We repair instruments for customers and build our own workshop and field equipment. Our technicians keep looking away from the job to read diagrams. We need a robotic desk lamp: a motor-driven arm with a small projector and a camera in place of the bulb. It shows the drawing on the bench or the wall, watches the hands at work, and returns to taught places. It works indoors, a few hours at a time, and one person carries it from bench to bench.

We need two a year. Our maker is a small sheet and machine shop with one fitter. At this number we can't pay for moulds or press tools, and assembly must need hand tools only.

We supply the projector (68 x 61 x 10 mm, 55 g, 5 V, 4 W, sharp from 200 to 2,000 mm) and the camera module (18 x 18 x 11 mm, 7 g). Video and USB come from a computer beside the bench.

| Need | Target or limit |
|---|---|
| Picture's centre on the bench, from the lamp's centre | 250 to 550 mm |
| Clear height under the head over that range | at least 300 mm |
| Sweep about the base | at least 160 degrees, crossed within 4 s |
| Beam | from straight down to level |
| Return to a taught place | within 10 mm on the bench |
| Mass | at most 5.5 kg |
| Base, cables apart | within a 320 mm circle, not clamped down |
| Our bench supplies | 6 V, 10 A (60 W) and 5 V, 2 A |
| Stop button or power cut | motors and laser off; head must not drop onto the bench |
| Head's mounting | standard E27 lamp thread, so that a spare can be swapped in |
| Cost of each lamp, parts and shop time | at most 2,500 euros |

**Design reasoning**

**What the arm has to hold up**

The head and wrist come to about 0.35 kg, the forearm to 0.19 kg, and the lower arm with its linkage to under 0.5 kg. A lower arm of 330 mm and a forearm of 322 mm, with the head 57.5 mm beyond the wrist, put the picture's centre 613 mm out when the lower arm leans 45 degrees and the forearm is level.

In that pose the shoulder carries (0.54 kg x 330 mm + 0.4 kg x 165 mm) x 9.81 x sin 45 = 1.7 N m, or about 1.8 with cables. The elbow carries about 1.6 N m, and the wrist 0.3 at worst.

**Cheap servos, so the weight must be cancelled**

Industrial joint actuators cost around a thousand euros each, so four of them would break the cost aim. Quarter-scale hobby servos fit it, but they are rated at 0.8 N m, half of what shoulder and elbow need.

A counterweight on a 63 mm tail would have to be 244 kg mm / 63 mm = 3.9 kg, which breaks the mass limit. Extension springs do the same work for under 20 g each.

- **Shoulder:** two springs run from the tail to anchors in the end walls of the base. At 45 degrees the front one pulls 0.31 N/mm x 82 mm = 25 N on a 62 mm lever, which is 1.6 N m. The rear one adds a little. About 0.1 N m is left to the servo.
- **Elbow:** one spring of 0.29 N/mm, stretched 79 mm, pulls 23 N on a 70 mm lever with the forearm near level, which is 1.6 N m. With the forearm fully raised some 0.45 N m remains, still under the rating.
- **Wrist:** a light spring leaves about 0.2 N m to a standard servo rated at 0.3. A turnbuckle trims it.

**Keeping the elbow motor off the elbow**

A 130 g servo at the elbow would add 0.3 N m at the shoulder. I put it at shoulder height instead, where it turns a 46 mm crank. A second pair of bars carries the motion to the forearm's tail, 1:1. The forearm then also keeps its angle while the lower arm swings.

The link pulls hardest where the parallelogram is flattest: 1.6 N m / (46 mm x sin 33.5) = 63 N. I design for 67 N. The crank pin stands out sideways from its crank, with the pull 29.5 mm from the middle of its seat. In a seat 18 mm long it presses the acrylic with 6 x 67 x 29.5 / (8 x 18²) + 67 / (8 x 18) = 5 MPa. A single 6 mm sheet would see about 50. So two doublers are cemented to the crank, and the pin is set in epoxy through all three layers.

**Half a turn from a quarter-turn servo**

A large hobby servo turns about 90 degrees. The base servo therefore rides in the cage with a 48-tooth gear and walks round a fixed gear of 24 teeth, which gives 180 degrees. Speeding up about 0.2 kg m² to 60 degrees/s in 0.6 s takes 0.35 N m, and the joint has 0.4 rated and 1.1 peak. The servo slides on its screws to set the mesh, and 0.06 mm of backlash is 0.3 degrees at the base.

The cage turns on a bought 152 mm pressed-steel turntable, which suits the cost aim but has a loose race. Full reach tips it with 3.3 N m. The 33 N of weight on a ball circle of about 59 mm radius holds only 1.9. A wave spring under the fixed gear adds 60 N through a 6803 ball bearing, and (60 + 33) x 0.059 = 5.5 N m. The same bearing centres the cage on its shaft.

**A cage that is light and wide**

Two 280 mm plates of 6.35 mm aluminium, 69 mm apart, hold the upright base servo and its gears. Four cross walls join them. The windows in the plates save about 1 kg; without them the lamp would reach its mass limit.

Under the cage lies a 280 mm MDF disc. At full reach about 3.5 kg x 140 mm = 490 kg mm holds the lamp down, against 0.35 x 473 + 0.19 x 283 = 219 that tips it.

**Arms cut from clear sheet**

The arms, deck and cheeks are 6 mm cast acrylic. Aluminium bars of the same size would weigh 0.3 kg more and ask for stronger springs. The shoulder's springs pull on one front bar only, so that bar takes the whole 1.8 N m past its 11 mm bush hole. On a 24 x 6 mm section that is 1,800 / 520 = 3.5 MPa. At the hole's edge bending gives about 3 MPa, and the bush's 0.08 mm press another 7. Cast acrylic should carry no more than 5 to 10 for long, so the bushes need a lighter press before release.

The shoulder turns on an 8 mm steel shaft in two inner fork plates, so that the servo gives torque and doesn't carry the arm. The pivots from shoulder to elbow have acetal bushes; the wrist hangs on its servo's own bearing. Where a spring stud meets acrylic it screws into a flanged brass insert, and the two clamp the sheet between them.

**A head that screws in like a bulb**

A rubber-lined pipe clip on the wrist plate grips an E14 lamp holder, and a bought adapter brings the thread to E27. None of these is wired. The head hangs from a swivel that is turned by hand; a lock nut sets its friction. A pin in an arc slot ends its travel at 180 degrees and drives the head into its thread, and a set screw locks it. Projector and camera slide along slotted bars to be set apart from each other. A micro servo tilts the camera.

**Leads without a slip ring**

Video, two USB leads and two supplies would need a costly slip ring. For half a turn, a slack loop on the desk is enough. One 20 mm conduit brings everything in behind the shoulder. The slack for the elbow hangs between the fork plates, under the crank pin's path.

Unbroken, the camera's USB lead and its servo's lead would have to come out of their ties and split conduits at every swap of the head. So each has a plug and socket beside the head: five small poles for the USB lead and its screen, and a servo extension's pair for the other. They hang at least 25 mm below the wrist's own parts. At the wrist they add at most 3.5 g x 9.81 x 150 mm = 0.005 N m, so its servo still carries about 0.2.

The servo board rides on the rear link, close to the servos, with a fuse for each one; the fuses aren't in the model yet. All servos at stall draw 3 x 2.5 + 1.2 + 0.6 = 9.3 A. A two-pole latching stop switch cuts the 6 V and the 5 V together.

**Two lamps a year**

Most pieces are laser-cut profiles from a few sheets, located by tabs and slots, then drilled, tapped or reamed in a jig. Pins, bushes and studs are turned. The servo bracket and the heat sinks are milled, the gears hobbed, the disc routed and the springs wound from music wire. Nothing needs a mould. Servos, turntable, lamp fittings and plugs are bought.

**Putting it together**

1. Dowel and screw the shaft to the disc, then fit the turntable.
2. Build the lower plate with walls, bracket and base servo, lower it over the shaft and bolt it down.
3. Add sleeve, wave spring and gears, set the mesh, and close the roof.
4. Screw on the deck with its fork plates, then fit front link, crank and rear link.
5. Slide each cheek in with its servo, so that the servo's spline enters its horn. The servos float 0.6 mm until the cheeks are fast, and are then tightened from outside.
6. Pin on the forearm, add wrist and head, hook on the springs and lay the leads.

A cheek comes off with four screws to change its servo, once that servo's lead is unplugged.

**Check against the brief**

- **Picture at 250 to 550 mm:** met; 146 to 613 mm with the forearm near level.
- **Clear height:** met; about 350 mm at 550 mm out with the forearm level, and more nearer in. The projector is sharp from 200 mm, so that suits it too.
- **Sweep:** met, 180 degrees. Crossing takes about 3.6 s by the sums; to be tested with the cables on.
- **Beam:** met with the forearm 3 degrees or more above level. Below that, the wrist's travel stops the beam short of level. The wrist's servo must turn 120 degrees in all; check the bought one.
- **Return within 10 mm:** to be tested. Gear backlash alone is 3 mm at full reach. The gears also double the base servo's own error; this and the other servos' errors have to be added up before release.
- **Mass:** met by estimate, 4.5 to 4.9 kg; to be weighed. That leaves at least 0.6 kg for the finger covers described below.
- **Base:** met; 287 mm over the spring anchors' heads, and it stands unclamped with a factor of 2.2.
- **Supplies:** met, 9.4 A of 10 A at 6 V with the board's own 0.1 A, and 0.8 A of 2 A at 5 V.
- **Stop:** motors and laser go off. The lower arm should stay, and the forearm drifts toward level, where its spring balances it and the head hangs at least 250 mm up, however the wrist is turned. To be tested; there are no brakes.
- **E27 thread:** met. To swap the head, pull out the projector's flex lead, take its plug off the cable arm (two screws), part the plugs in the camera's two leads, slacken the set screw and unscrew the head. Still to be tested: that the camera's picture runs steadily through its plug, and that the free loops don't catch with the plugs in them.
- **Hand tools, no moulds:** no moulds are needed. Bushes and bearing go in with a bench vice; whether the turntable's clinch nuts do is to be tested.
- **Cost:** not costed; parts and shop time must be priced against the 2,500 euros before the first lamp is ordered. Hobby servos, the pressed turntable, the desk loop and laser-cut sheet serve it.

Trade-offs that I accept:

- The forearm is a single sheet, so the head sways by an estimated 3 mm when the base starts or stops. Let it settle before reading.
- There are no limit switches. The controller must keep shoulder and elbow out of pairings where the bars would meet, and the head off the bench. Both have to be proved before anyone works beside the lamp.
- The elbow spring's hooks must be closed to 6.7 mm by hand, and even then see about 1,070 MPa at 41 N, just under half the wire's strength.
- With the forearm fully down, two leads have only about 20 mm of slack left.

I don't accept the gap between front and rear bars: even in the allowed pairings it closes from 22 mm to 46 x sin 33.5 - 24 = 1.4 mm, which can crush a finger. Before release, clear covers on the front bars must keep fingers out of it; their fit round crank and leads, and their load on the shoulder's springs, have to be worked out. The model still lacks these covers.

The projector's cooling is open too: with the beam down, the heat sink's ribs lie across the rising air. Its temperature must be measured over a few hours before release, and the ribs turned upright if it gets too hot.

design.py (build123d, millimetres) builds the pieces and their assembly, and ends with product, the parts list, where each made piece names the folder of its shop programs. Its other words: bodies: what moves as one, the first standing still; joins: how the copies of a body hold; joints: a tree, each at 0 in the pose drawn; stops: copies that meet at the end of a range; loops: pins that close a linkage; couples: gears, screws, belts and cables; springs: their two ends; cables: drawn only; order: each copy with the way it comes from, and how far; show: about six seconds of the product at work; yearly: how many are made in a year; spec: the ratings, loads, sizes and flows of such a product; drives: what moves each axis; tools: tool points with their payload. Part 1 of 4:

FILE: design.py
"""Robotic projector lamp: a spring-balanced four-axis arm on a turntable cage, with a laser pico projector and a camera as its bulb."""
import math
from types import SimpleNamespace as Sizes

from build123d import *


# ---------------------------------------------------------------- stock, fits and threads
PLATE, SHEET = 6.35, 3.175  # aluminium, 1/4 and 1/8 inch
ACRYLIC, THIN = 6, 3  # sheets picked to within 0.1
TAB_PLAY = 0.2  # a slot over its tab
RUN, PRESS, GRIP = 0.05, 0.08, 0.04  # off a running or glued shaft; on a pressed bush; on splines and contacts
LEAD_IN, EDGE_BREAK, REAM_STOCK = 0.4, 0.3, 0.2
PITCH = {2: 0.4, 2.5: 0.45, 3: 0.5, 4: 0.7, 5: 0.8, 6: 1}
CLEAR = {2: 2.4, 2.5: 2.9, 3: 3.4, 4: 4.5, 5: 5.5}
DRILL_POINT, THREAD_DEPTH = 118, 7.5  # the depth of a blind M3
WASHER_T, SMALL_WASHER_T = 0.8, 0.5  # M4, M3

# ---------------------------------------------------------------- axes and pose
SHOULDER_Z, ARM, CRANK = 211, 330, 46
FOREARM, WRIST_DROP = 322, 16
LEAN, RISE = 28.5, 3  # lower arm from upright, forearm from level
BASE_TURN = 25  # cage from the middle of its travel
SWING = 45  # lower arm to each side of upright, as far as the roof's window lets its springs go
SOCKET_X, SWIVEL, SWIVEL_RANGE = 57.5, -10, (-110, 70)  # half a turn, between the ends of the cap disc's slot

# ---------------------------------------------------------------- bought servos; z = 0 is the case's bottom, on the output's axis; play: a window over the case
LARGE = Sizes(length=62, width=29, nose=15.5, height=52, flange_z=42, flange=3, span=78, holes=(71, 17), hole=4.2, screw=3, play=1.2, boss=20, boss_z=53.5,
              spline=8, teeth=15, top=59, centre_screw=3, hub=13, horn_z=57, horn=4, horn_d=28, horn_holes=10, horn_screw=3, lead_z=7, inset=3.5)
STANDARD = Sizes(length=40.5, width=20, nose=10, height=36, flange_z=27, flange=2.5, span=54.5, holes=(48, 10), hole=3.4, screw=3, play=0.6, boss=13, boss_z=37.5,
                 spline=6, teeth=24, top=42, centre_screw=3, hub=9, horn_z=41, horn=2.5, horn_d=24, horn_holes=8.5, horn_screw=2, lead_z=5, inset=2.8)
MICRO = Sizes(length=23, width=12, nose=6, height=22, flange_z=15.5, flange=2.5, span=32.5, holes=(28.5, 0), hole=2.4, screw=2, play=0.6, boss=11.5, boss_z=26,
              spline=4.8, teeth=21, top=29, centre_screw=2.5, lead_z=3.5, inset=0)
ARM_HORN, ARM_HORN_HOLES, GROMMET = 84, (-34, -18, 18, 34), 4

# ---------------------------------------------------------------- base
BASE_D, DISC_T = 280, 19
SHAFT_SEAT, SHAFT_RECESS_D, SHAFT_RECESS, SHAFT_SCREW_R = 3, 24, 4, 5.5
TURNTABLE, TURNTABLE_T, TURNTABLE_SHEET, TURNTABLE_BORE, RACE_D = 152, 8, 1, 106, 132  # 6 inch turntable
TURNTABLE_TOP_HOLES, TURNTABLE_FOOT_HOLES, PILOT_D, PILOT_DEPTH = 134, 124, 2.7, 15.5
CLINCH_HOLE, TURNTABLE_BOLT_HOLE = 5.4, 4.8  # the cage centres itself on the shaft's bearing before it is bolted to the turntable
BEARING = Sizes(bore=17, d=26, seat=25.99, width=5, inner=19.9, outer=20.3, lip=23, play=0.03, lift=0.5)  # 6803; it slides on the shaft, just clear of its shoulder
SHAFT_D, JOURNAL_D, FOOT_D, FOOT_H, SHAFT_PILOT_D, SHAFT_PILOT = 19, BEARING.bore - BEARING.play, 26, 14, 5, 4
FOOT_DOWEL, FOOT_DOWEL_R, FOOT_DOWEL_HOLE, GEAR_DOWEL = (4, 16), 9.5, 3.9, (3, 12)  # they carry the base's torque and keep its zero
# The spring presses the cage onto the turntable with 60 N. With the arm's 33 N that holds 5.5 N m at the race, and full reach tips it with 3.3
PRELOAD_D, WAVE_SPRING = 20, Sizes(bore=17.3, d=21, height=1.5)
MODULE, FIXED_TEETH, SERVO_TEETH, GEAR_T, FIXED_GEAR_T = 1, 24, 48, 7, 8
BACKLASH = 0.06  # off the servo's gear alone: 0.3 degrees of the base
GEAR_BORE, HORN_SEAT = 7, 1
GEAR_CENTRES = MODULE * (FIXED_TEETH + SERVO_TEETH) / 2

# ---------------------------------------------------------------- cage
LOWER_Z = DISC_T + TURNTABLE_T
FLOOR_Z = LOWER_Z + PLATE
WALL_H = 69
UPPER_Z = FLOOR_Z + WALL_H
ROOF_Z = UPPER_Z + PLATE
INNER_X, INNER_HALF, POST_W, RAIL, MID_WINDOW = 94.8, 84, 7, 6.5, 51  # x: the wall's middle
OUTER_X, OUTER_HALF, OUTER_TAB, OUTER_SCREW_Y = 123.8, 49, 56, 40
INNER_SCREW_Y = INNER_HALF - POST_W / 2
INNER_TAB, INNER_TAB_Y = 14, 66
LOWER_RIM, UPPER_RIM, SPOKE, ROOF_BAR, ROOF_WINDOW = 10, 12, 11, 12, (170, 92)
VENT_X, VENT = 109.5, (8, 130)
TONGUE_W, EYE_AT, EYE_H, EYE_R = 12, (0, -33), 6.5, 3.3  # the elbow spring passes outside the servo bracket
ANCHOR_Y, ANCHOR_Z, ANCHOR_L, ANCHOR_OUT, ANCHOR_HOLE, ANCHOR_PIN = 27, 54, 30, 7, 2, 1.5  # the rear spring passes outside the servo's gear when the arm leans back
TIE_HOLES, FLOOR_HOLE, POST_TIE_Z = ((-18, 17), (-4, 9)), (-16, -73.5), 81
RISER_HALF, RISER_TAB, RISER_SCREW_Y, DECK_TONGUE, DECK_SCREW_Y = 52, 30, 32, 36, 11
DECK_MARGIN = 4.7  # the tongues stand 1.5 proud of the risers, to leave a wall round their screws
BASE_SERVO_Z = LOWER_Z + 1
BASE_FLANGE_Z = BASE_SERVO_Z + LARGE.flange_z
GEAR_Z = BASE_SERVO_Z + LARGE.horn_z + LARGE.horn - HORN_SEAT
SHAFT_Z = DISC_T - SHAFT_SEAT
SHAFT_TOP = GEAR_Z - (FIXED_GEAR_T - GEAR_T) / 2
BRACKET_X, BRACKET_HALF, BRACKET_WALL, BRACKET_H, BRACKET_PAD, BRACKET_SCREW_X = (-20, 16), 25, 6, 32.5, (6.9, 28), (-14, 8)
BRACKET_PAD_THREAD = 6.5
BRACKET_TOP = FLOOR_Z + BRACKET_H
JOURNAL_L = SHAFT_TOP - BRACKET_TOP + BEARING.width + BEARING.lift
POST_D = 7

# ---------------------------------------------------------------- fork
DECK_Z, DECK_HALF = 133, 48.5
DECK_TOP = DECK_Z + ACRYLIC
DECK_X = INNER_X - PLATE / 2 - TAB_PLAY
CHEEK_TABS, CHEEK_SCREW_X, CHEEK_SKIRT, CHEEK_TOE = ((-60, 26), (0, 40), (60, 26)), (-84, -35, 35, 84), 1.5, 138
NEAR_TOWER = Sizes(rear=-57, front=28, top=232, rear_root=172, front_root=196)
FAR_TOWER = Sizes(rear=-22, front=22, top=238, rear_root=204, front_root=204)
DECK_WINDOWS = ((-38, -29, 76, 16), (0, 27.5, 146, 20))  # x, y, length, width
FORK_GAP, FORK_FOOT, FORK_APEX, FORK_BOSS, FORK_TAB, FORK_TAB_X = 11, 86, 219, 26, 30, 45
GUIDE_PIN, GUIDE_AT = (6, 22), (-24, 187)  # the leads pass under it, out of the crank pin's way
BIGHT_R, BIGHT_CREST, BIGHT_DROP = 15.5, (-59, 169), 5  # the leads' slack for the lowered forearm hangs between the fork plates

# ---------------------------------------------------------------- links
BAR_W, BAR_GAP, TAIL, TAIL_D = 24, 26, 63, 16
BAR_Y = BAR_GAP / 2 + ACRYLIC  # a bar's outer face
SPACER_L, SPACER_TAB, BOARD_SPACER_L = 28, 16, 58
FRONT_SPACERS, REAR_SPACERS = (100, 222), (77, 246)
PIN_D, BUSH_D, FLANGE_D, FLANGE_T, END_PLAY = 8, 11, 14, 1.3, 0.2  # bushes
BUSH_BORE = 8.1  # pressing the bush in closes it by 0.06
CAP_D, CAP_T, PIN_THREAD = 12, 1.5, 8
COLLAR_D = 16
NEAR_SERVO_Y = -(DECK_HALF + ACRYLIC + LARGE.flange + LARGE.flange_z)
FAR_SERVO_Y = BAR_Y + LARGE.horn_z + LARGE.horn
FAR_SPACER = DECK_HALF - (FAR_SERVO_Y - LARGE.flange_z)
CRANK_Y = NEAR_SERVO_Y + LARGE.horn_z + LARGE.horn + ACRYLIC  # its inner face
CRANK_HUB, CRANK_TAIL, CRANK_TAIL_D, CRANK_DROOP = 32, 72, 24, 7
DOUBLERS, DOUBLER_BOSS, DOUBLER_LIFT = 2, 19, 3  # the boss stands 3 degrees above the pin, clear of the elbow spring
CRANK_STACK = (1 + DOUBLERS) * ACRYLIC
PADDLE, PADDLE_ROOT, FOREARM_KNEE = (70, 34), 262, 100
FOREARM_STUD, FOREARM_TIE, LEAD_TIE_X = (40, -2), (90, 7), 246
STUD_D, STUD_GROOVE_D, STUD_GROOVE, STUD_HEAD, STUD_SLOT = 7, 4.4, 2, 3.5, (1, 1.2)
HOOK_AT, DOUBLE_HOOKS_AT = 6.5, (4.5, 8.5)  # grooves over a stud's shoulder
STUD_SIZE, STUD_THREAD, RELIEF_D, RELIEF = 4, 7.5, 3.1, 1.2
INSERT_FLANGE, STUD_WASHER = (13, 1), (12, 1)  # a stud clamps the acrylic between the two

# ---------------------------------------------------------------- wrist and head; z = 0 is the wrist axis
WRIST_SERVO_Y = -(ACRYLIC / 2 + STANDARD.flange + STANDARD.flange_z)
WRIST_PLATE_Y = WRIST_SERVO_Y + STANDARD.horn_z + STANDARD.horn
SOCKET_Y = WRIST_PLATE_Y + SHEET / 2
WRIST_PLATE = ((-14, -10, 8), (-14, 8, 8), (5, 30, 4), (24, 27, 4), (26, 23, 1), (39, 22, 2), (39, 12, 2), (25, 12, 1), (19, 6, 2), (20, -31, 1), (4, -16, 8))
WRIST_STUD, CLIP_BOLTS, CLIP_Z, CLIP_W, CLIP_T = (8, 24), (22, 33), 17, 10, 1
CLIP_GAP = 1.5  # under the clip's short ear, for its screw to take up
HOLDER_D, HOLDER_Z, HOLDER_H, HOLDER_RIM, HOLDER_LOCK_Z = 24, 11, 25, (26.5, 1.5), 16.5
LINER_W, LINER_T, LINER_SQUEEZE = 12, 1, 0.2
CLIP_BORE = HOLDER_D + 2 * (LINER_T - LINER_SQUEEZE)
E14, E27 = 14, 26.4  # lamp threads, IEC 60061
NECK_D, NECK_H, CUP_D, CUP_H, E14_L, E27_L = 22, 10, 37, 32, 18, 22
CUP_Z = HOLDER_Z - NECK_H - CUP_H
CAP_BORE, CAP_SHOULDER, CAP_SPIGOT, CUP_LOCK_Z = 23.5, 1.5, 6, 4  # inside the crests of a rolled E27 shell
SWIVEL_D, SWIVEL_BORE, WAVE_GAP = 28, 5.1, 0.7
STOP_PIN, STOP_R, STOP_ANGLE, STOP_SLOT = (4, 8), 8, 90, (4.2, 2.5)  # it ends the swivel, and drives the head into and out of its socket
CAP_MOUTH = 14  # a nut driver goes through it to set the swivel's friction
SWIVEL_Z = CUP_Z - CAP_SHOULDER  # the rubbing faces
CAP_DISC_T = CAP_SHOULDER + CAP_SPIGOT
STEM_Z, STEM_END, STEM_TAB, STEM_NOTCH = SWIVEL_Z - ACRYLIC, -118, 4, (11, 6)
SLOT_W, SLOT_Z, HEAD_SCREW_Z, CAMERA_BAR_Z = 4.6, (-53, -109), (-66, -106), -41
PROJECTOR, PROJECTOR_Z, PROJECTOR_HOLES = (61, 10, 68), -90, (48, 52)
PROJECTOR_Y = ACRYLIC / 2 + ACRYLIC
PAD = (55, 0.5, 60)
SINK_W, SINK_Y = PROJECTOR[0] + 0.2, PROJECTOR_Y + PROJECTOR[1] + PAD[1]
RIBS, RIB_PITCH, RIB_GAP, RIB_H = 21, 2.9, 2, 5.3
SINK_T = SHEET + RIB_H
SINK_SIDE_W, SINK_SIDE_RIBS, SINK_SCREW_Z, CARRIER_SCREW_Z = SINK_Y + SINK_T - ACRYLIC / 2, 18, 31.6, 22
CABLE_ARM, CABLE_ARM_SCREW_X, PLUG_X, PLUG_Y, FLEX_Y, FLEX = (22, 50), 5, -4, 44, (14, 33), (10, 0.3, 3)
SINK_WINDOW_D = 1.6  # the projector's lamps show through these
SINK_TOP_SCREW_X = 8  # these two hold the cable arm beyond its window
PLUG_SCREWS, PLUG_THREAD = [(PLUG_X + i * 3.5, PLUG_Y) for i in (-1, 1)], 6.5
CAMERA_AXIS, CAMERA_SLOPE, BRACKET_ROOT, HEAD_TIE = (-40, -86), 35, (-86, -58), (-17, -82)
CAMERA_SERVO_X = BAR_W / 2 - THIN - MICRO.flange - MICRO.flange_z
CAMERA_HORN_X = CAMERA_SERVO_X + MICRO.top - THIN + 0.3
CAMERA, CAMERA_DROP, CAMERA_SCREW_Y, CAMERA_HORN_BORE = (18, 18, 11), 10.5, 5, 4.7

# ---------------------------------------------------------------- servo board and plugs
BOARD, BOARD_HOLES, BOARD_LIFT, BOARD_SHIFT = (58, 24, 1.6), ((-14, 8.3), (26, -8.5)), 3, -10
HEADER_X, HEADER_PITCH, HEADER_ROWS, POWER_X, POWER_PINS, USB_X, USB_PEGS = 17, 2.54, 3.81, 6.5, 5, -23.1, 4.4
HEADER_Y = [HEADER_ROWS * (k - 2) for k in range(5)]
PLUS_Y = POWER_PINS / 2  # the XT30's plus pin; minus lies opposite
SERVO_PLUG_H, POWER_SOCKET_H, POWER_PLUG_H, USB_PLUG_L = 14, 9, 8, 20
VGA, VGA_AT = (32, 15, 28, 13, 1.5), (163, -5.2)  # hood: width, thickness, body, boot, flange
D_SHELL = (16.9, 8.3, 6)  # DE-15
TIE_W, TIE_T, BUNDLE_D, VIDEO_D, USB_D = 2.5, 1, 8.4, 4, 3
LINK_TIE_W, LINK_TIE_X = 4.8, 67
MAIN_CONDUIT = Sizes(d=20, root=17.6, bore=16, pitch=4.5, mouth=(-63, 184.5), slope=29, length=146, tie=15)
CONDUIT = Sizes(d=13, root=11.2, bore=10.2, pitch=3.4)
ELBOW_CONDUIT = ((-72, 0, -21), (-75, 0, -3), (-72, 0, 15), (-61, 0, 31), (-43, 0, 41), (-20, 0, 42), (3, 0, 36), (25, 0, 28), (53, 0, 21), (78, 0, 18.6), (95, 0, 18.6))
WRIST_CONDUIT = ((-25, -12.4, 32), (-9, -14, 48), (2, -14, 68), (11, -5, 86), (22, 14, 94), (33, 36, 86))
WRIST_TIE_AT, WRIST_TIE_DROP, WRIST_LUG_D = 1.5, 14, 12
SLEEVE_AT, CONDUIT_SLEEVE = (((148, -12, 1), (182, -12, -10)), ((317, -40, -33), (357, -40, -25))), 37
SPLICE_AT, FERRITE_AT, FERRITE = ((-62, -8, 9), (-10, -8, 29)), ((240, -4, -14), (266, -4, -24)), (15, 28)
CAMERA_FERRITE_AT, CAMERA_FERRITE = ((39, -6, -11), (35, -5, -26)), (9, 16)
CAMERA_CONNECTOR_AT, CAMERA_CONNECTOR = ((-35, -19, -59), (-32, -19, -77)), (11, 5)  # these two part when the head is swapped
TILT_CONNECTOR_AT, TILT_CONNECTOR = ((18, -67, -62), (6, -66.5, -86)), (7.8, 3)
LOOP, TURNBUCKLE = Sizes(length=42, width=12, wire=1.5, clamp=(18, 5, 4.4), clamp_slope=50, tail=22), Sizes(length=82, eye=4.5, wire=2, body=44, d=5.5)
SUPPLY_PLUG_D = 19
DESK_X, DESK_LOOP_R, DESK_SLACK = -340, 80, 50  # the main conduit's slack for the base's turn lies in a loop on the desk
STOP_BOX, CORD_L, STOP_AT, HOST_AT, DESK_VGA_AT = (50, 34, 24), 20, (-95, -30, 0), ((-80, 6, 4), (-80, 26, 4)), (-115, 54, VGA[1] / 2)

# ---------------------------------------------------------------- springs of music wire, wound without initial tension; free: over the hooks
# With the cables aboard they leave 0.1 of 1.8 N m to the shoulder's servo, 0.45 of 1.6 to the elbow's and 0.2 of 0.3 to the wrist's
SPRINGS = {"front": Sizes(d=8, wire=1, coils=95, free=110), "rear": Sizes(d=8, wire=1, coils=90, free=105),
           "elbow": Sizes(d=10, wire=1.1, coils=72, free=96), "wrist": Sizes(d=8, wire=0.8, coils=85, free=83)}
HOOK_D = 6.7  # smaller than the coils, so that the elbow spring's greatest pull, 41 N, bends its hooks to under half the wire's strength

UP, DOWN = (Align.CENTER, Align.CENTER, Align.MIN), (Align.CENTER, Align.CENTER, Align.MAX)
X, Y, Z = Vector(1, 0, 0), Vector(0, 1, 0), Vector(0, 0, 1)
BOTH = (-1, 1)


# ================================================================ frames of the links
def polar(r, angle):
    return r * math.cos(math.radians(angle)), r * math.sin(math.radians(angle))


def spot(frame, *point):
    return (frame * Pos(*point)).position


def facing(point, way, across=None):
    """A place at the point whose z axis points that way."""
    return Plane(point, x_dir=across, z_dir=way).location


def along(path, distance, side):
    """The plane square to a path, that far from its start."""
    u = distance / path.length
    return Plane(path @ u, x_dir=(path % u).cross(side), z_dir=path % u)


def upright(y, x=0, z=0):
    """A flat piece stood up along the arm's plane, from y toward the viewer."""
    return Pos(x, y, z) * Rot(90, 0, 0)


def crosswise(x, z):
    """A flat piece stood up across the arm's plane, from x forward."""
    return facing((x, 0, z), X, Y)


WORLD = Location()
AT_ARM = Pos(0, 0, SHOULDER_Z) * Rot(0, LEAN - 90, 0)
AT_CRANK = Pos(0, 0, SHOULDER_Z) * Rot(0, -RISE, 0)
AT_LINK = Pos(spot(AT_CRANK, -CRANK, 0, 0)) * Rot(0, LEAN - 90, 0)
AT_FOREARM = Pos(spot(AT_ARM, ARM, 0, 0)) * Rot(0, -RISE, 0)
AT_WRIST = Pos(spot(AT_FOREARM, FOREARM, 0, -WRIST_DROP))
AT_SOCKET = AT_WRIST * Pos(SOCKET_X, SOCKET_Y, 0)
AT_HEAD = AT_SOCKET * Rot(0, 0, SWIVEL)
AT_CAMERA = AT_HEAD * Pos(CAMERA_HORN_X, *CAMERA_AXIS)
AT_BOARD = AT_LINK * Pos(REAR_SPACERS[0] + BOARD_SHIFT, 0, ACRYLIC / 2 + BOARD_LIFT)
AT_MOUTH = Pos(MAIN_CONDUIT.mouth[0], 0, MAIN_CONDUIT.mouth[1]) * Rot(0, -90 - MAIN_CONDUIT.slope, 0)  # z runs down the main conduit, x is up
AT_WRIST_TIE = AT_WRIST * along(Spline(*WRIST_CONDUIT), WRIST_TIE_AT, Y).location  # x is up, y toward the viewer
AT_ROPE_END = facing((STUD_GROOVE_D / 2 + 1, -(STUD_GROOVE_D + LOOP.wire) / 2, 0), polar(1, -LOOP.clamp_slope), -Z)  # in the wire loop
AT_DESK = Pos(DESK_X, 2 * DESK_LOOP_R, 0) * Rot(0, 0, 180)  # x runs into the main conduit's lower mouth
AT_BASE_SERVO = Pos(-GEAR_CENTRES, 0, BASE_SERVO_Z)
AT_ELBOW_SERVO = facing((0, NEAR_SERVO_Y, SHOULDER_Z), Y, X)
AT_SHOULDER_SERVO = facing((0, FAR_SERVO_Y, SHOULDER_Z), -Y, Z)
AT_WRIST_SERVO = AT_FOREARM * facing((FOREARM, WRIST_SERVO_Y, -WRIST_DROP), Y, X)
AT_CAMERA_SERVO = AT_HEAD * facing((CAMERA_SERVO_X, *CAMERA_AXIS), X, (0, *polar(-1, CAMERA_SLOPE)))

CRANK_STUD = polar(CRANK_TAIL, 180 + CRANK_DROOP)
ANCHOR_X = OUTER_X + PLATE / 2 + ANCHOR_OUT
LOOP_END = FOREARM_STUD[0] - STUD_GROOVE_D / 2 + LOOP.length  # inside of the wire loop's front bend
TURNBUCKLE_Y = ACRYLIC / 2 + STUD_WASHER[1] + HOOK_AT


def hooked(name, a, grip_a, b, grip_b):
    """The ends of a spring whose hooks lie round pins of those radii at a and b."""
    way, half = (b - a).normalized(), SPRINGS[name].wire / 2
    return name, (a - way * (grip_a + half), b + way * (grip_b + half))


SPRING_ENDS = dict([
    *[hooked(name, spot(AT_ARM, -TAIL, BAR_Y + STUD_WASHER[1] + groove, 0), STUD_GROOVE_D / 2, Vector(i * (ANCHOR_X - ANCHOR_L + ANCHOR_HOLE), ANCHOR_Y, ANCHOR_Z), ANCHOR_PIN / 2)
      for name, groove, i in zip(("front", "rear"), DOUBLE_HOOKS_AT, (1, -1))],
    hooked("elbow", spot(AT_CRANK, CRANK_STUD[0], CRANK_Y + STUD_WASHER[1] + HOOK_AT, CRANK_STUD[1]), STUD_GROOVE_D / 2, Vector(*EYE_AT, FLOOR_Z + EYE_H + EYE_R), 1),
    hooked("wrist", spot(AT_WRIST, WRIST_STUD[0], WRIST_PLATE_Y + SHEET + HOOK_AT, WRIST_STUD[1]), STUD_GROOVE_D / 2,
           spot(AT_FOREARM, LOOP_END + TURNBUCKLE.length + TURNBUCKLE.wire / 2, TURNBUCKLE_Y, FOREARM_STUD[1]), TURNBUCKLE.wire / 2)])


def spring_length(name):
    a, b = SPRING_ENDS[name]
    return round((b - a).length, 1)


def spring_place(name):
    a, b = SPRING_ENDS[name]
    return facing(a, b - a, (b - a).cross(Y))


# ================================================================ shared features
def square(pitch_x, pitch_y=None):
    pitch_y = pitch_x if pitch_y is None else pitch_y
    return sorted({(i * pitch_x / 2, j * pitch_y / 2) for i in BOTH for j in BOTH})


def case_middle(servo):
    return servo.nose - servo.length / 2


def flange_holes(servo):
    return [(case_middle(servo) + x, y) for x, y in square(*servo.holes)]


def case_screws(servo):
    corners = square(servo.length - 2 * servo.inset, servo.width - 2 * servo.inset)
    between = [(i * 7.5, i * (servo.width / 2 - servo.inset)) for i in BOTH] if servo is LARGE else []
    return [(case_middle(servo) + x, y) for x, y in corners + between]


def horn_holes(servo):
    return [polar(servo.horn_holes, 45 + 90 * k) for k in range(4)]


def outline(*corners):
    """A face through corners (x, y, radius)."""
    face = Face(Wire.make_polygon([c[:2] for c in corners]))
    for x, y, radius in corners:
        if radius:
            face = face.fillet_2d(radius, [face.vertices().sort_by_distance((x, y, 0))[0]])
    return face if face.normal_at().Z > 0 else -face


def taper(d0, d1, length, angle=0):
    """The straight flanks between a circle of d0 at the origin and one of d1 at that length and angle."""
    lean = math.degrees(math.acos((d0 - d1) / 2 / length))
    far = Vector(polar(length, angle))
    points = [Vector(polar(d0 / 2, angle - lean)), far + polar(d1 / 2, angle - lean), far + polar(d1 / 2, angle + lean), Vector(polar(d0 / 2, angle + lean))]
    return Face(Wire.make_polygon(points))


def drilled(d, depth, point=False):
    """A hole down from each current location."""
    Cylinder(d / 2, depth, align=DOWN, mode=Mode.SUBTRACT)
    if point:
        tip = d / 2 / math.tan(math.radians(DRILL_POINT / 2))
        with Locations((0, 0, -depth)):
            Cone(0, d / 2, tip, align=DOWN, mode=Mode.SUBTRACT)


def tapped(size, depth):
    """A blind thread down from each current location, drilled three pitches deeper."""
    drilled(size, depth)
    drilled(size - PITCH[size], depth + 3 * PITCH[size], point=True)


def dowelled(dowel):
    """A blind reamed hole for half of a dowel, down from each current location."""
    d, length = dowel
    drilled(d, length / 2)
    drilled(d - REAM_STOCK, length / 2 + 0.5, point=True)


def countersunk(size, depth):
    """For an ISO 10642 head."""
    head = 2.24 * size
    drilled(CLEAR[size], depth)
    Cone(0, head / 2, head / 2, align=DOWN, mode=Mode.SUBTRACT)


def round_holes(d, points):
    with Locations(*points):
        Circle(d / 2, mode=Mode.SUBTRACT)


def slots(length, width, points):
    with Locations(*points):
        Rectangle(length + TAB_PLAY, width + TAB_PLAY, mode=Mode.SUBTRACT)


def servo_window(servo, from_inside=False):
    """The window and flange holes of a servo at the current location. One that goes in from inside has a notch for its grommet."""
    with Locations((case_middle(servo), 0)):
        RectangleRounded(servo.length + servo.play, servo.width + servo.play, 1, mode=Mode.SUBTRACT)
    if from_inside:
        with Locations((servo.nose, 0)):
            RectangleRounded(2 * GROMMET + 2, servo.width / 4 + 1, 1, mode=Mode.SUBTRACT)
    round_holes(CLEAR[servo.screw], flange_holes(servo))


def spun(*corners):
    """The half section through (diameter, z) corners, ready to revolve about z."""
    return Face(Wire.make_polygon([(d / 2, 0, z) for d, z in corners]))


def rims(part, d, *heights):
    return [e for e in part.edges().filter_by(GeomType.CIRCLE) if abs(2 * e.radius - d) < 1e-3 and any(abs(e.arc_center.Z - z) < 1e-3 for z in heights)]


def pin_lead_ins(plate):
    """On the face of an acrylic plate from which its pins and inserts come."""
    chamfer(rims(plate, PIN_D, ACRYLIC), LEAD_IN)


def gear_face(teeth, backlash=0):
    """Involute teeth of 20 degrees, one of them on +x."""
    pitch_r, pressure = MODULE * teeth / 2, math.radians(20)
    base_r, root_r, tip_r = pitch_r * math.cos(pressure), pitch_r - 1.25 * MODULE, pitch_r + MODULE
    involute = lambda r: math.tan(math.acos(base_r / r)) - math.acos(base_r / r)
    half = lambda r: math.degrees((math.pi * MODULE / 2 - backlash) / (2 * pitch_r) + involute(pitch_r) - involute(max(r, base_r)))
    start = max(base_r, root_r)
    edges = []
    for k in range(teeth):
        middle = 360 * k / teeth
        at = lambda r, side: polar(r, middle + side * half(r))
        for side in BOTH:
            edges.append(Edge.make_three_point_arc(*[at(r, side) for r in (start, (start + tip_r) / 2, tip_r)]))
            if start > root_r:
                edges.append(Edge.make_line(at(root_r, side), at(start, side)))
        edges.append(Edge.make_three_point_arc(at(tip_r, -1), polar(tip_r, middle), at(tip_r, 1)))
        edges.append(Edge.make_three_point_arc(at(root_r, 1), polar(root_r, middle + 180 / teeth), polar(root_r, middle + 360 / teeth - half(root_r))))
    return Face(Wire(edges))


def spline_face(servo, tight=0):
    depth = servo.spline / servo.teeth * 0.7
    return Face(Wire.make_polygon([polar((servo.spline - tight) / 2 - depth * (k % 2), 180 * k / servo.teeth) for k in range(2 * servo.teeth)]))


# ================================================================ base
def turntable_feet():
    return [tuple(Vector(p).rotate(Axis.Z, -BASE_TURN))[:2] for p in square(TURNTABLE_FOOT_HOLES)]


def make_disc():
    with BuildPart() as disc:
        Cylinder(BASE_D / 2, DISC_T, align=UP)
        with Locations((0, 0, DISC_T)):
            drilled(FOOT_D + TAB_PLAY, SHAFT_SEAT)  # seat of the centre shaft
            with Locations(*square(0, 2 * SHAFT_SCREW_R)):
                drilled(CLEAR[4], DISC_T)
            with Locations(*square(2 * FOOT_DOWEL_R, 0)):
                drilled(FOOT_DOWEL_HOLE, DISC_T)
            with Locations(*turntable_feet()):
                drilled(PILOT_D, PILOT_DEPTH, point=True)
        with Locations((0, 0, SHAFT_RECESS)):
            drilled(SHAFT_RECESS_D, SHAFT_RECESS)  # room for the screw heads
    return disc.part


def make_centre_shaft():
    top = SHAFT_TOP - SHAFT_Z
    with BuildPart() as shaft:
        Cylinder(FOOT_D / 2, FOOT_H, align=UP)
        Cylinder(SHAFT_D / 2, top - JOURNAL_L, align=UP)
        Cylinder(JOURNAL_D / 2, top, align=UP)
        Cylinder((SHAFT_PILOT_D - RUN) / 2, top + SHAFT_PILOT, align=UP)
        chamfer(rims(shaft, FOOT_D, 0, FOOT_H) + rims(shaft, JOURNAL_D, top) + rims(shaft, SHAFT_PILOT_D - RUN, top + SHAFT_PILOT), LEAD_IN)
        with Locations(*[facing((0, i * SHAFT_SCREW_R, 0), -Z) for i in BOTH]):
            tapped(4, 10)
        with Locations(*[(i * SHAFT_SCREW_R, 0, top) for i in BOTH]):
            tapped(3, 7)
        with Locations(*[facing((i * FOOT_DOWEL_R, 0, 0), -Z) for i in BOTH]):
            dowelled(FOOT_DOWEL)
        with Locations((0, SHAFT_SCREW_R, top)):
            dowelled(GEAR_DOWEL)
    return shaft.part


def make_preload_sleeve():
    return ring(PRELOAD_D, BEARING.bore + TAB_PLAY, SHAFT_TOP - WAVE_SPRING.height - BRACKET_TOP)


def make_fixed_gear():
    with BuildPart() as gear:
        with BuildSketch():
            add(gear_face(FIXED_TEETH))
            Circle(SHAFT_PILOT_D / 2, mode=Mode.SUBTRACT)
            round_holes(CLEAR[3], square(2 * SHAFT_SCREW_R, 0))
            round_holes(GEAR_DOWEL[0], [(0, SHAFT_SCREW_R)])
        extrude(amount=FIXED_GEAR_T)
    return gear.part


def make_servo_gear():
    with BuildPart() as gear:
        with BuildSketch():
            add(gear_face(SERVO_TEETH, BACKLASH))
            Circle(GEAR_BORE / 2, mode=Mode.SUBTRACT)
            round_holes(3, horn_holes(LARGE))
        extrude(amount=GEAR_T)
        Cylinder((LARGE.horn_d + RUN) / 2, HORN_SEAT, align=UP, mode=Mode.SUBTRACT)  # centres it on the horn
        chamfer(rims(gear, LARGE.horn_d + RUN, 0), EDGE_BREAK)
    return gear.part


# ================================================================ cage
def wall_screws():
    return square(2 * INNER_X, 2 * INNER_SCREW_Y) + square(2 * OUTER_X, 2 * OUTER_SCREW_Y)


def bracket_screws():
    return [(x, i * (BRACKET_HALF - BRACKET_WALL / 2)) for x in BRACKET_SCREW_X for i in BOTH]


def base_servo_holes():
    return [(x - GEAR_CENTRES, y) for x, y in flange_holes(LARGE)]


def wall_slots():
    slots(PLATE, INNER_TAB, square(2 * INNER_X, 2 * INNER_TAB_Y))
    slots(PLATE, OUTER_TAB, square(2 * OUTER_X, 0))


def make_lower_plate():
    foot_y = BRACKET_HALF - BRACKET_WALL / 2
    with BuildSketch() as side_windows:
        Circle(BASE_D / 2 - LOWER_RIM)
        Rectangle(BASE_D, 2 * INNER_HALF, mode=Mode.SUBTRACT)
        fillet(side_windows.vertices(), 1.5)
    with BuildSketch() as well:
        Circle(RACE_D / 2)
        with Locations((case_middle(LARGE) - GEAR_CENTRES, 0)):
            RectangleRounded(LARGE.length + 1, LARGE.width + 1, 1)  # the base servo hangs in here
        for i in BOTH:  # tongues that carry the servo bracket and the elbow spring
            with Locations((0, i * (foot_y + RACE_D / 4))):
                Rectangle(TONGUE_W, RACE_D / 2, mode=Mode.SUBTRACT)
            with Locations((sum(BRACKET_X) / 2 + 0.5, i * (foot_y + 1))):
                RectangleRounded(BRACKET_X[1] - BRACKET_X[0] - 1, BRACKET_WALL + 3, 2, mode=Mode.SUBTRACT)
    with BuildPart() as plate:
        with BuildSketch():
            Circle(BASE_D / 2)
            add(side_windows.sketch, mode=Mode.SUBTRACT)
            add(well.sketch, mode=Mode.SUBTRACT)
            wall_slots()
            round_holes(CLEAR[3], wall_screws() + bracket_screws() + base_servo_holes()[:2] + [FLOOR_HOLE])
            round_holes(TURNTABLE_BOLT_HOLE, square(TURNTABLE_TOP_HOLES))
            round_holes(4, [EYE_AT])
        extrude(amount=PLATE)
    return plate.part


def make_upper_plate():
    with BuildSketch() as side_windows:
        Circle(BASE_D / 2 - UPPER_RIM)
        Rectangle(ROOF_WINDOW[0], BASE_D, mode=Mode.INTERSECT)
        Rectangle(BASE_D, ROOF_WINDOW[1] + 2 * ROOF_BAR, mode=Mode.SUBTRACT)
        Rectangle(SPOKE, BASE_D, mode=Mode.SUBTRACT)
        fillet(side_windows.vertices(), 1)
    with BuildPart() as plate:
        with BuildSketch():
            Circle(BASE_D / 2)
            add(side_windows.sketch, mode=Mode.SUBTRACT)
            RectangleRounded(*ROOF_WINDOW, 1, mode=Mode.SUBTRACT)
            with Locations(*square(2 * VENT_X, 0)):
                RectangleRounded(*VENT, 1, mode=Mode.SUBTRACT)
            wall_slots()
            slots(PLATE, RISER_TAB, square(2 * INNER_X, 0))
        extrude(amount=PLATE)
        with Locations(*[(x, y, PLATE) for x, y in wall_screws()], *[facing((x, y, 0), -Z) for x, y in square(2 * INNER_X, 2 * RISER_SCREW_Y)]):
            countersunk(3, PLATE)
    return plate.part


def edge_threads(half_pitch, height):
    """M3 into both long edges of a wall."""
    with Locations(*[facing((i * half_pitch, y, PLATE / 2), way) for i in BOTH for y, way in ((0, -Y), (height, Y))]):
        tapped(3, THREAD_DEPTH)


def make_inner_wall():
    end_window = INNER_HALF - MID_WINDOW - 2 * POST_W
    with BuildPart() as wall:
        with BuildSketch(), Locations((0, WALL_H / 2)):
            Rectangle(2 * INNER_HALF, WALL_H)
            with Locations(*square(2 * INNER_TAB_Y, 0)):
                Rectangle(INNER_TAB, WALL_H + 2 * PLATE)
            RectangleRounded(2 * MID_WINDOW, WALL_H - 2 * RAIL, 1, mode=Mode.SUBTRACT)
            with Locations(*square(2 * (MID_WINDOW + POST_W) + end_window, 0)):
                RectangleRounded(end_window, WALL_H - 2 * RAIL, 1, mode=Mode.SUBTRACT)
        extrude(amount=PLATE)
        edge_threads(INNER_SCREW_Y, WALL_H)
    return wall.part


def make_outer_wall():
    with BuildPart() as wall:
        with BuildSketch():
            with Locations((0, WALL_H / 2)):
                Rectangle(2 * OUTER_HALF, WALL_H)
                Rectangle(OUTER_TAB, WALL_H + 2 * PLATE)
            round_holes(6, [(ANCHOR_Y, ANCHOR_Z - FLOOR_Z)])
            round_holes(CLEAR[3], TIE_HOLES)
        extrude(amount=PLATE)
        edge_threads(OUTER_SCREW_Y, WALL_H)
    return wall.part


def make_riser():
    height = DECK_TOP - ROOF_Z
    with BuildPart() as riser:
        with BuildSketch():
            with Locations((0, height / 2)):
                Rectangle(2 * RISER_HALF, height)
            with Locations((0, -PLATE / 2)):
                Rectangle(RISER_TAB, PLATE)
            with Locations((0, height)):
                Rectangle(DECK_TONGUE + TAB_PLAY, 2 * ACRYLIC, mode=Mode.SUBTRACT)
        extrude(amount=PLATE)
        with Locations(*[facing((i * RISER_SCREW_Y, 0, PLATE / 2), -Y) for i in BOTH], *[facing((i * DECK_SCREW_Y, height - ACRYLIC, PLATE / 2), Y) for i in BOTH]):
            tapped(3, THREAD_DEPTH)
    return riser.part


def make_servo_bracket():
    length, middle, pad_top = BRACKET_X[1] - BRACKET_X[0], sum(BRACKET_X) / 2, BASE_FLANGE_Z - FLOOR_Z
    with BuildPart() as bracket:
        with Locations((middle, 0, 0)):
            Box(length, 2 * BRACKET_HALF, BRACKET_H, align=UP)
            Box(length, 2 * (BRACKET_HALF - BRACKET_WALL), BRACKET_H - BRACKET_WALL, align=UP, mode=Mode.SUBTRACT)
        with Locations((BRACKET_X[0] + BRACKET_PAD[0] / 2, 0, BRACKET_H)):
            Box(*BRACKET_PAD, pad_top - BRACKET_H, align=UP)
        with Locations((0, 0, BRACKET_H)):
            drilled(BEARING.seat, BEARING.width)
            drilled(BEARING.lip, BRACKET_WALL)
        with Locations(*[(x, y, pad_top) for x, y in base_servo_holes()[2:]]):
            tapped(3, BRACKET_PAD_THREAD)
        with Locations(*[facing((x, y, 0), -Z) for x, y in bracket_screws()]):
            tapped(3, THREAD_DEPTH)
    return bracket.part


def flanged_bush(bore, d, length, flange_d, flange):
    """The flange lies above z = 0, the barrel below."""
    with BuildPart() as bush:
        Cylinder(flange_d / 2, flange, align=UP)
        Cylinder(d / 2, length, align=DOWN)
        Hole(bore / 2)
        chamfer(rims(bush, d, -length) + rims(bush, bore, -length), LEAD_IN)
    return bush.part


def tapped_rod(d, length, size, depth):
    with BuildPart() as rod:
        Cylinder(d / 2, length, align=UP)
        chamfer(rims(rod, d, 0, length), LEAD_IN)
        with Locations((0, 0, length), facing((0, 0, 0), -Z)):
            tapped(size, depth)
    return rod.part


def make_servo_post():
    return tapped_rod(POST_D, BASE_FLANGE_Z - FLOOR_Z, 3, THREAD_DEPTH)


# ================================================================ fork
def make_deck():
    with BuildPart() as deck:
        with BuildSketch():
            Rectangle(2 * DECK_X, 2 * DECK_HALF)
            Rectangle(2 * (INNER_X + DECK_MARGIN), DECK_TONGUE)
            for x, width in CHEEK_TABS:
                with Locations((x, 0)):
                    Rectangle(width, 2 * (DECK_HALF + ACRYLIC))
            for x, y, length, width in DECK_WINDOWS:  # for the springs and the base servo's lead
                with Locations((x, y)):
                    RectangleRounded(length, width, 3, mode=Mode.SUBTRACT)
            slots(FORK_TAB, ACRYLIC, square(2 * FORK_TAB_X, FORK_GAP + ACRYLIC))
            round_holes(CLEAR[3], square(2 * INNER_X, 2 * DECK_SCREW_Y))
        extrude(amount=ACRYLIC)
        with Locations(*[facing((x, i * DECK_HALF, ACRYLIC / 2), Y * i) for x in CHEEK_SCREW_X for i in BOTH]):
            tapped(3, THREAD_DEPTH)
    return deck.part


def make_fork_plate():
    """One of the two inner plates that carry the shoulder shaft; its lug is the main conduit's saddle."""
    sink = math.sqrt(MAIN_CONDUIT.d**2 - FORK_GAP**2) / 2
    on_lug = lambda down, along: tuple(spot(AT_MOUTH, -down, 0, MAIN_CONDUIT.tie + along))[::2]
    with BuildPart() as plate:
        with BuildSketch():
            add(outline((-FORK_FOOT, DECK_TOP, 0), (FORK_FOOT, DECK_TOP, 0), (FORK_FOOT, DECK_TOP + 3, 2), (0, FORK_APEX, 0), (-FORK_FOOT, DECK_TOP + 3, 2)))
            add(outline((*on_lug(sink, -8), 2), (*on_lug(sink, 8), 2), (*on_lug(30, 8), 0), (*on_lug(30, -8), 0)))
            with Locations((0, SHOULDER_Z)):
                Circle(FORK_BOSS / 2)
            with Locations(*[(i * FORK_TAB_X, DECK_Z + ACRYLIC / 2) for i in BOTH]):
                Rectangle(FORK_TAB, ACRYLIC)
            round_holes(PIN_D, [(0, SHOULDER_Z)])
            round_holes(GUIDE_PIN[0] + 0.1, [GUIDE_AT])
            round_holes(CLEAR[4], [on_lug(sink + 6, 0)])
        extrude(amount=ACRYLIC)
        pin_lead_ins(plate)
    return plate.part


def cheek(tower, servo_angle, from_inside=False):
    bottom = DECK_Z - CHEEK_SKIRT
    with BuildPart() as plate:
        with BuildSketch():
            add(outline((-DECK_X, bottom, 1), (DECK_X, bottom, 1), (DECK_X, CHEEK_TOE, 1), (tower.front, tower.front_root, 3), (tower.front, tower.top, 2),
                        (tower.rear, tower.top, 2), (tower.rear, tower.rear_root, 3), (-DECK_X, CHEEK_TOE, 1)))
            for x, width in CHEEK_TABS:
                with Locations((x, DECK_Z)):
                    Rectangle(width + TAB_PLAY, 2 * ACRYLIC, mode=Mode.SUBTRACT)
            round_holes(CLEAR[3], [(x, DECK_Z + ACRYLIC / 2) for x in CHEEK_SCREW_X])
            with Locations(Location((0, SHOULDER_Z), servo_angle)):
                servo_window(LARGE, from_inside)
        extrude(amount=ACRYLIC)
    return plate.part


def make_near_cheek():
    return cheek(NEAR_TOWER, 0)


def make_far_cheek():
    return cheek(FAR_TOWER, 90, from_inside=True)


def ring(d, bore, length):
    with BuildPart() as part:
        Cylinder(d / 2, length, align=UP)
        Hole(bore / 2)
        chamfer(rims(part, d, length) + rims(part, bore, length), EDGE_BREAK)
    return part.part


def make_servo_spacer():
    return ring(POST_D, CLEAR[3], FAR_SPACER)


def make_shoulder_shaft():
    length = BAR_Y - CRANK_Y + ACRYLIC - 2 * END_PLAY
    with BuildPart() as shaft:
        Cylinder((PIN_D - RUN) / 2, length, align=UP)
        chamfer(rims(shaft, PIN_D - RUN, 0, length), LEAD_IN)
    return shaft.part


def make_shaft_collar():
    width = FORK_GAP - 2 * END_PLAY
    with BuildPart() as collar:
        add(ring(COLLAR_D, PIN_D, width))
        with Locations(facing((COLLAR_D / 2, 0, width / 2), X)):
            drilled(3, COLLAR_D / 2)
    return collar.part


# ================================================================ links
def bar(spacers, tail=False, driven=False):
    with BuildPart() as part:
        with BuildSketch():
            with Locations((ARM / 2, 0)):
                SlotCenterToCenter(ARM, BAR_W)
            if tail:
                add(taper(BAR_W, TAIL_D, TAIL, 180))
                with Locations((-TAIL, 0)):
                    Circle(TAIL_D / 2)
            slots(SPACER_TAB, ACRYLIC, [(x, 0) for x in spacers])
            round_holes(BUSH_D, [(0, 0)])
            round_holes(PIN_D, [(ARM, 0)])
            if driven:
                round_holes(3, [(x, 0) for x in ARM_HORN_HOLES])
                round_holes(PIN_D, [(-TAIL, 0)])
        extrude(amount=ACRYLIC)
        pin_lead_ins(part)
    return part.part


def make_front_bar():
    return bar(FRONT_SPACERS, tail=True)


def make_driven_bar():
    return bar(FRONT_SPACERS, tail=True, driven=True)


def make_rear_bar():
    return bar(REAR_SPACERS)


def spacer(length, threads=()):
    with BuildPart() as part:
        with BuildSketch():
            Rectangle(length, BAR_GAP)
            Rectangle(SPACER_TAB, 2 * BAR_Y)
            if threads:
                round_holes(2.5, threads)
        extrude(amount=ACRYLIC)
    return part.part


def make_bar_spacer():
    return spacer(SPACER_L)


def make_board_spacer():
    return spacer(BOARD_SPACER_L, [(x + BOARD_SHIFT, y) for x, y in BOARD_HOLES])


def make_crank():
    with BuildPart() as crank:
        with BuildSketch():
            Circle(CRANK_HUB / 2)
            add(taper(CRANK_HUB, BAR_W, CRANK, 180))
            add(taper(CRANK_HUB, CRANK_TAIL_D, CRANK_TAIL, 180 + CRANK_DROOP))
            with Locations((-CRANK, 0)):
                Circle(BAR_W / 2)
            with Locations(CRANK_STUD):
                Circle(CRANK_TAIL_D / 2)
            round_holes(BUSH_D, [(0, 0)])
            round_holes(PIN_D, [(-CRANK, 0), CRANK_STUD])
            round_holes(3, horn_holes(LARGE))
        extrude(amount=ACRYLIC)
        pin_lead_ins(crank)
    return crank.part


def make_crank_doubler():
    """Cemented to the crank, two of them bring the seat of its pin right up to the rear link."""
    with BuildPart() as doubler:
        with BuildSketch():
            Circle(CRANK_HUB / 2)
            add(taper(CRANK_HUB, DOUBLER_BOSS, CRANK, 180 - DOUBLER_LIFT))
            with Locations(polar(CRANK, 180 - DOUBLER_LIFT)):
                Circle(DOUBLER_BOSS / 2)
            round_holes(BUSH_D, [(0, 0)])
            round_holes(PIN_D, [(-CRANK, 0)])
            round_holes(CLEAR[3], horn_holes(LARGE))  # for the tips of the horn's screws
        extrude(amount=ACRYLIC)
        pin_lead_ins(doubler)
    return doubler.part


def make_forearm():
    half, middle = BAR_W / 2, FOREARM + case_middle(STANDARD)
    top, bottom, back, tip = PADDLE[1] / 2 - WRIST_DROP, -PADDLE[1] / 2 - WRIST_DROP, middle - PADDLE[0] / 2, middle + PADDLE[0] / 2 - 2
    lug = tuple(spot(AT_FOREARM.inverse() * AT_WRIST_TIE, -WRIST_TIE_DROP, 0, 0))[::2]
    with BuildPart() as forearm:
        with BuildSketch():
            add(outline((-CRANK, -half, 0), (FOREARM_KNEE / 2, -half, 200), (PADDLE_ROOT, -half - WRIST_DROP + 3, 8), (back, bottom, 8), (tip, bottom, 12),
                        (tip, top, 12), (back, top, 200), (FOREARM_KNEE, half, 200), (-CRANK, half, 0)))
            with Locations((-CRANK, 0)):
                Circle(half)
            with Locations(lug):
                Circle(WRIST_LUG_D / 2)  # the wrist conduit is tied to it
            round_holes(BUSH_D, [(0, 0), (-CRANK, 0)])
            round_holes(PIN_D, [FOREARM_STUD])
            round_holes(CLEAR[3], [FOREARM_TIE, lug])
            with Locations((FOREARM, -WRIST_DROP)):
                servo_window(STANDARD)
        extrude(amount=ACRYLIC)
        pin_lead_ins(forearm)
    return forearm.part


def make_bar_bush():
    return flanged_bush(BUSH_BORE, BUSH_D + PRESS, ACRYLIC - END_PLAY, FLANGE_D, FLANGE_T)


def make_elbow_bush():
    return flanged_bush(BUSH_BORE, BUSH_D + PRESS, ACRYLIC / 2 - END_PLAY, FLANGE_D, (BAR_GAP - ACRYLIC) / 2 - END_PLAY)


def make_sleeve():
    """The crank's bearing, through the whole of its hub."""
    return flanged_bush(BUSH_BORE, BUSH_D + PRESS, CRANK_STACK - END_PLAY, FLANGE_D, FLANGE_T)


def make_pivot_cap():
    return ring(CAP_D, CLEAR[4], CAP_T)


def make_elbow_pin():
    return tapped_rod(PIN_D - RUN, 2 * BAR_Y, 4, PIN_THREAD)


def make_crank_pin():
    """Set in epoxy through crank and doublers: the rear link's 67 N bear on the acrylic with 5 MPa, and the caps only keep the link on."""
    return tapped_rod(PIN_D - RUN, ACRYLIC - CRANK_Y + BAR_Y + FLANGE_T + END_PLAY, 4, PIN_THREAD)


def make_insert():
    """A flanged nut for a stud, set cold in epoxy."""
    return flanged_bush(STUD_SIZE, PIN_D - RUN, ACRYLIC - END_PLAY, *INSERT_FLANGE)

def stud(grooves):
    """A post for spring hooks: M4 below z = 0, a screwdriver slot on top."""
    height = grooves[-1] + STUD_HEAD
    with BuildPart() as post:
        Cylinder(STUD_D / 2, height, align=UP)
        Cylinder(STUD_SIZE / 2, STUD_THREAD, align=DOWN)
        chamfer(rims(post, STUD_D, height) + rims(post, STUD_SIZE, -STUD_THREAD), LEAD_IN)
        for d, low, high in [(RELIEF_D, -RELIEF, 0)] + [(STUD_GROOVE_D, z - STUD_GROOVE / 2, z + STUD_GROOVE / 2) for z in grooves]:
            revolve(spun((d, low), (STUD_D, low), (STUD_D, high), (d, high)), Axis.Z, mode=Mode.SUBTRACT)
        with Locations((0, 0, height)):
            Box(STUD_D + 1, *STUD_SLOT, align=DOWN, mode=Mode.SUBTRACT)
    return post.part


def make_spring_stud():
    return stud([HOOK_AT])


def make_double_stud():
    return stud(DOUBLE_HOOKS_AT)


def spring(name):
    d, wire, length = SPRINGS[name].d, SPRINGS[name].wire, spring_length(name)
    mean, hook = d - wire, HOOK_D - wire
    with BuildPart() as coil:
        with Locations((0, 0, length / 2)):
            Cylinder(d / 2, length - 2 * mean + wire)
            Hole(d / 2 - wire)
        with Locations(*[facing((0, 0, z), Y, X) for z in (hook / 2, length - hook / 2)]):
            Torus(hook / 2, wire / 2)
        with Locations((0, 0, mean), (0, 0, length - mean)):
            Box(mean, wire / 2, wire / 2)  # the wire crosses over from the last coil to the hook
        with Locations((0, 0, (hook + mean) / 2), (0, 0, length - (hook + mean) / 2)):
            Cylinder(0.45 * wire, mean - hook)  # the hook's neck
        Box(2 * d, 2 * d, length, align=UP, mode=Mode.INTERSECT)
    return coil.part


def make_front_spring():
    return spring("front")


def make_rear_spring():
    return spring("rear")


def make_elbow_spring():
    return spring("elbow")


def make_wrist_spring():
    return spring("wrist")


# ================================================================ wrist and head
def make_wrist_plate():
    with BuildPart() as plate:
        with BuildSketch():
            add(outline(*WRIST_PLATE))
            Circle(GEAR_BORE / 2, mode=Mode.SUBTRACT)
            round_holes(2, horn_holes(STANDARD))
            round_holes(4, [WRIST_STUD])
            round_holes(CLEAR[4], [(x, CLIP_Z) for x in CLIP_BOLTS])
        extrude(amount=SHEET)
    return plate.part


def make_socket_collar():
    return ring(NECK_D, E14 + 0.5, NECK_H)


def stop_slot():
    """Where the middle line of the cap disc's slot begins and ends, in degrees."""
    short = math.degrees((STOP_SLOT[0] - STOP_PIN[0]) / 2 / STOP_R)
    return SWIVEL + STOP_ANGLE + SWIVEL_RANGE[0] + short, SWIVEL + STOP_ANGLE + SWIVEL_RANGE[1] - short


def make_cap_disc():
    """z = 0 is its rubbing face. The screw cap is glued over the spigot, down to the shoulder."""
    start, end = stop_slot()
    with BuildPart() as disc:
        Cylinder(SWIVEL_D / 2, CAP_SHOULDER, align=UP)
        Cylinder((CAP_BORE - TAB_PLAY) / 2, CAP_DISC_T, align=UP)
        chamfer(rims(disc, CAP_BORE - TAB_PLAY, CAP_DISC_T), LEAD_IN)
        Hole(SWIVEL_BORE / 2)
        with BuildSketch():
            SlotArc(Edge.make_three_point_arc(*[polar(STOP_R, angle) for angle in (start, (start + end) / 2, end)]), STOP_SLOT[0])
        extrude(amount=STOP_SLOT[1], dir=Z, mode=Mode.SUBTRACT)
    return disc.part


def make_swivel_disc():
    with BuildPart() as disc:
        with BuildSketch():
            Circle(SWIVEL_D / 2)
            Circle(5 / 2, mode=Mode.SUBTRACT)
            round_holes(STOP_PIN[0] + 0.1, [polar(STOP_R, STOP_ANGLE)])
            slots(2 * STEM_TAB, ACRYLIC, square(BAR_W, 0))
        extrude(amount=ACRYLIC)
    return disc.part


def slotted_bar(top):
    """Projector and camera slide along the slot, to be set apart from each other."""
    with BuildSketch() as blank:
        add(outline((-BAR_W / 2, top, 0), (-BAR_W / 2, STEM_END + BAR_W / 2, 0), (BAR_W / 2, STEM_END + BAR_W / 2, 0), (BAR_W / 2, top, 0)))
        with Locations((0, STEM_END + BAR_W / 2)):
            Circle(BAR_W / 2)
        with Locations((0, sum(SLOT_Z) / 2)):
            SlotCenterToCenter(SLOT_Z[0] - SLOT_Z[1], SLOT_W, rotation=90, mode=Mode.SUBTRACT)
    return blank.sketch


def make_stem():
    tab = ACRYLIC - TAB_PLAY
    with BuildPart() as stem:
        with BuildSketch():
            add(slotted_bar(STEM_Z))
            with Locations(*[(i * (BAR_W - STEM_TAB) / 2, STEM_Z + tab / 2) for i in BOTH]):
                Rectangle(STEM_TAB, tab)
            with Locations((0, STEM_Z)):
                Rectangle(STEM_NOTCH[0], 2 * STEM_NOTCH[1], mode=Mode.SUBTRACT)  # clears the swivel screw
        extrude(amount=ACRYLIC)
    return stem.part


def make_camera_bar():
    with BuildPart() as part:
        with BuildSketch():
            add(slotted_bar(CAMERA_BAR_Z))
            with Locations((BAR_W / 2, sum(BRACKET_ROOT) / 2)):
                Rectangle(2 * THIN, BRACKET_ROOT[1] - BRACKET_ROOT[0] + TAB_PLAY, mode=Mode.SUBTRACT)
        extrude(amount=ACRYLIC)
    return part.part


def make_camera_bracket():
    root, face = -ACRYLIC / 2, -ACRYLIC / 2 - ACRYLIC
    servo = Location(CAMERA_AXIS, 180 + CAMERA_SLOPE)
    near_servo = lambda x, y: tuple(spot(servo, x, y, 0))[:2]
    with BuildPart() as bracket:
        with BuildSketch():
            add(outline((root, BRACKET_ROOT[0], 0), (root, BRACKET_ROOT[1], 0), (face - 4, BRACKET_ROOT[1], 3), (*near_servo(13, -10.5), 4), (*near_servo(13, 10.5), 4),
                        (*near_servo(-12, 10.5), 3), (face - 4, BRACKET_ROOT[0], 0)))
            with Locations(servo):
                servo_window(MICRO)
            round_holes(CLEAR[3], [HEAD_TIE])
        extrude(amount=THIN)
    return bracket.part


def make_camera_horn():
    half, bottom = CAMERA[1] / 2, -CAMERA_DROP - CAMERA[2] / 2
    with BuildPart() as horn:
        with BuildSketch():
            add(outline((-half, bottom, 1.5), (half, bottom, 1.5), (half, -5, 3), (5.5, 6, 4), (-5.5, 6, 4), (-half, -5, 3)))
            Circle(CAMERA_HORN_BORE / 2, mode=Mode.SUBTRACT)  # the spline bites into it
            round_holes(CLEAR[2], [(i * CAMERA_SCREW_Y, -CAMERA_DROP) for i in BOTH])
        extrude(amount=THIN)
    return horn.part


def make_carrier():
    with BuildPart() as carrier:
        with BuildSketch():
            Rectangle(SINK_W, PROJECTOR[2])
            round_holes(4, [(0, z - PROJECTOR_Z) for z in HEAD_SCREW_Z])
            round_holes(CLEAR[2], square(*PROJECTOR_HOLES))
        extrude(amount=ACRYLIC)
        with Locations(*[facing((i * SINK_W / 2, j * CARRIER_SCREW_Z, ACRYLIC / 2), X * i) for i in BOTH for j in BOTH],
                       *[facing((i * CABLE_ARM_SCREW_X, PROJECTOR[2] / 2, ACRYLIC / 2), Y) for i in BOTH]):
            tapped(2, 6)
    return carrier.part


def rib_gaps():
    return [RIB_PITCH * (k - (RIBS - 2) / 2) for k in range(RIBS - 1)]


def make_sink_back():
    with BuildPart() as sink:
        Box(SINK_W, PROJECTOR[2], SINK_T, align=UP)
        with Locations(*[(0, y, SHEET) for y in rib_gaps()]):
            Box(SINK_W, RIB_GAP, RIB_H, align=UP, mode=Mode.SUBTRACT)
        with Locations(*[facing((i * SINK_W / 2, j * SINK_SCREW_Z, SINK_T / 2), X * i) for i in BOTH for j in BOTH]):
            tapped(2, 6)
        with Locations(*[facing((i * SINK_TOP_SCREW_X, PROJECTOR[2] / 2, SINK_T / 2), Y) for i in BOTH]):
            drilled(2, PROJECTOR[2] / 2 - rib_gaps()[-1])  # tapped through to the first gap
    return sink.part


def sink_side_holes():
    return [(x, i * y) for x, y in ((ACRYLIC / 2, CARRIER_SCREW_Z), (SINK_SIDE_W - SINK_T / 2, SINK_SCREW_Z)) for i in BOTH]


def sink_windows():
    return [(ACRYLIC + PROJECTOR[1] / 2, rib_gaps()[k]) for k in (5, -6)]
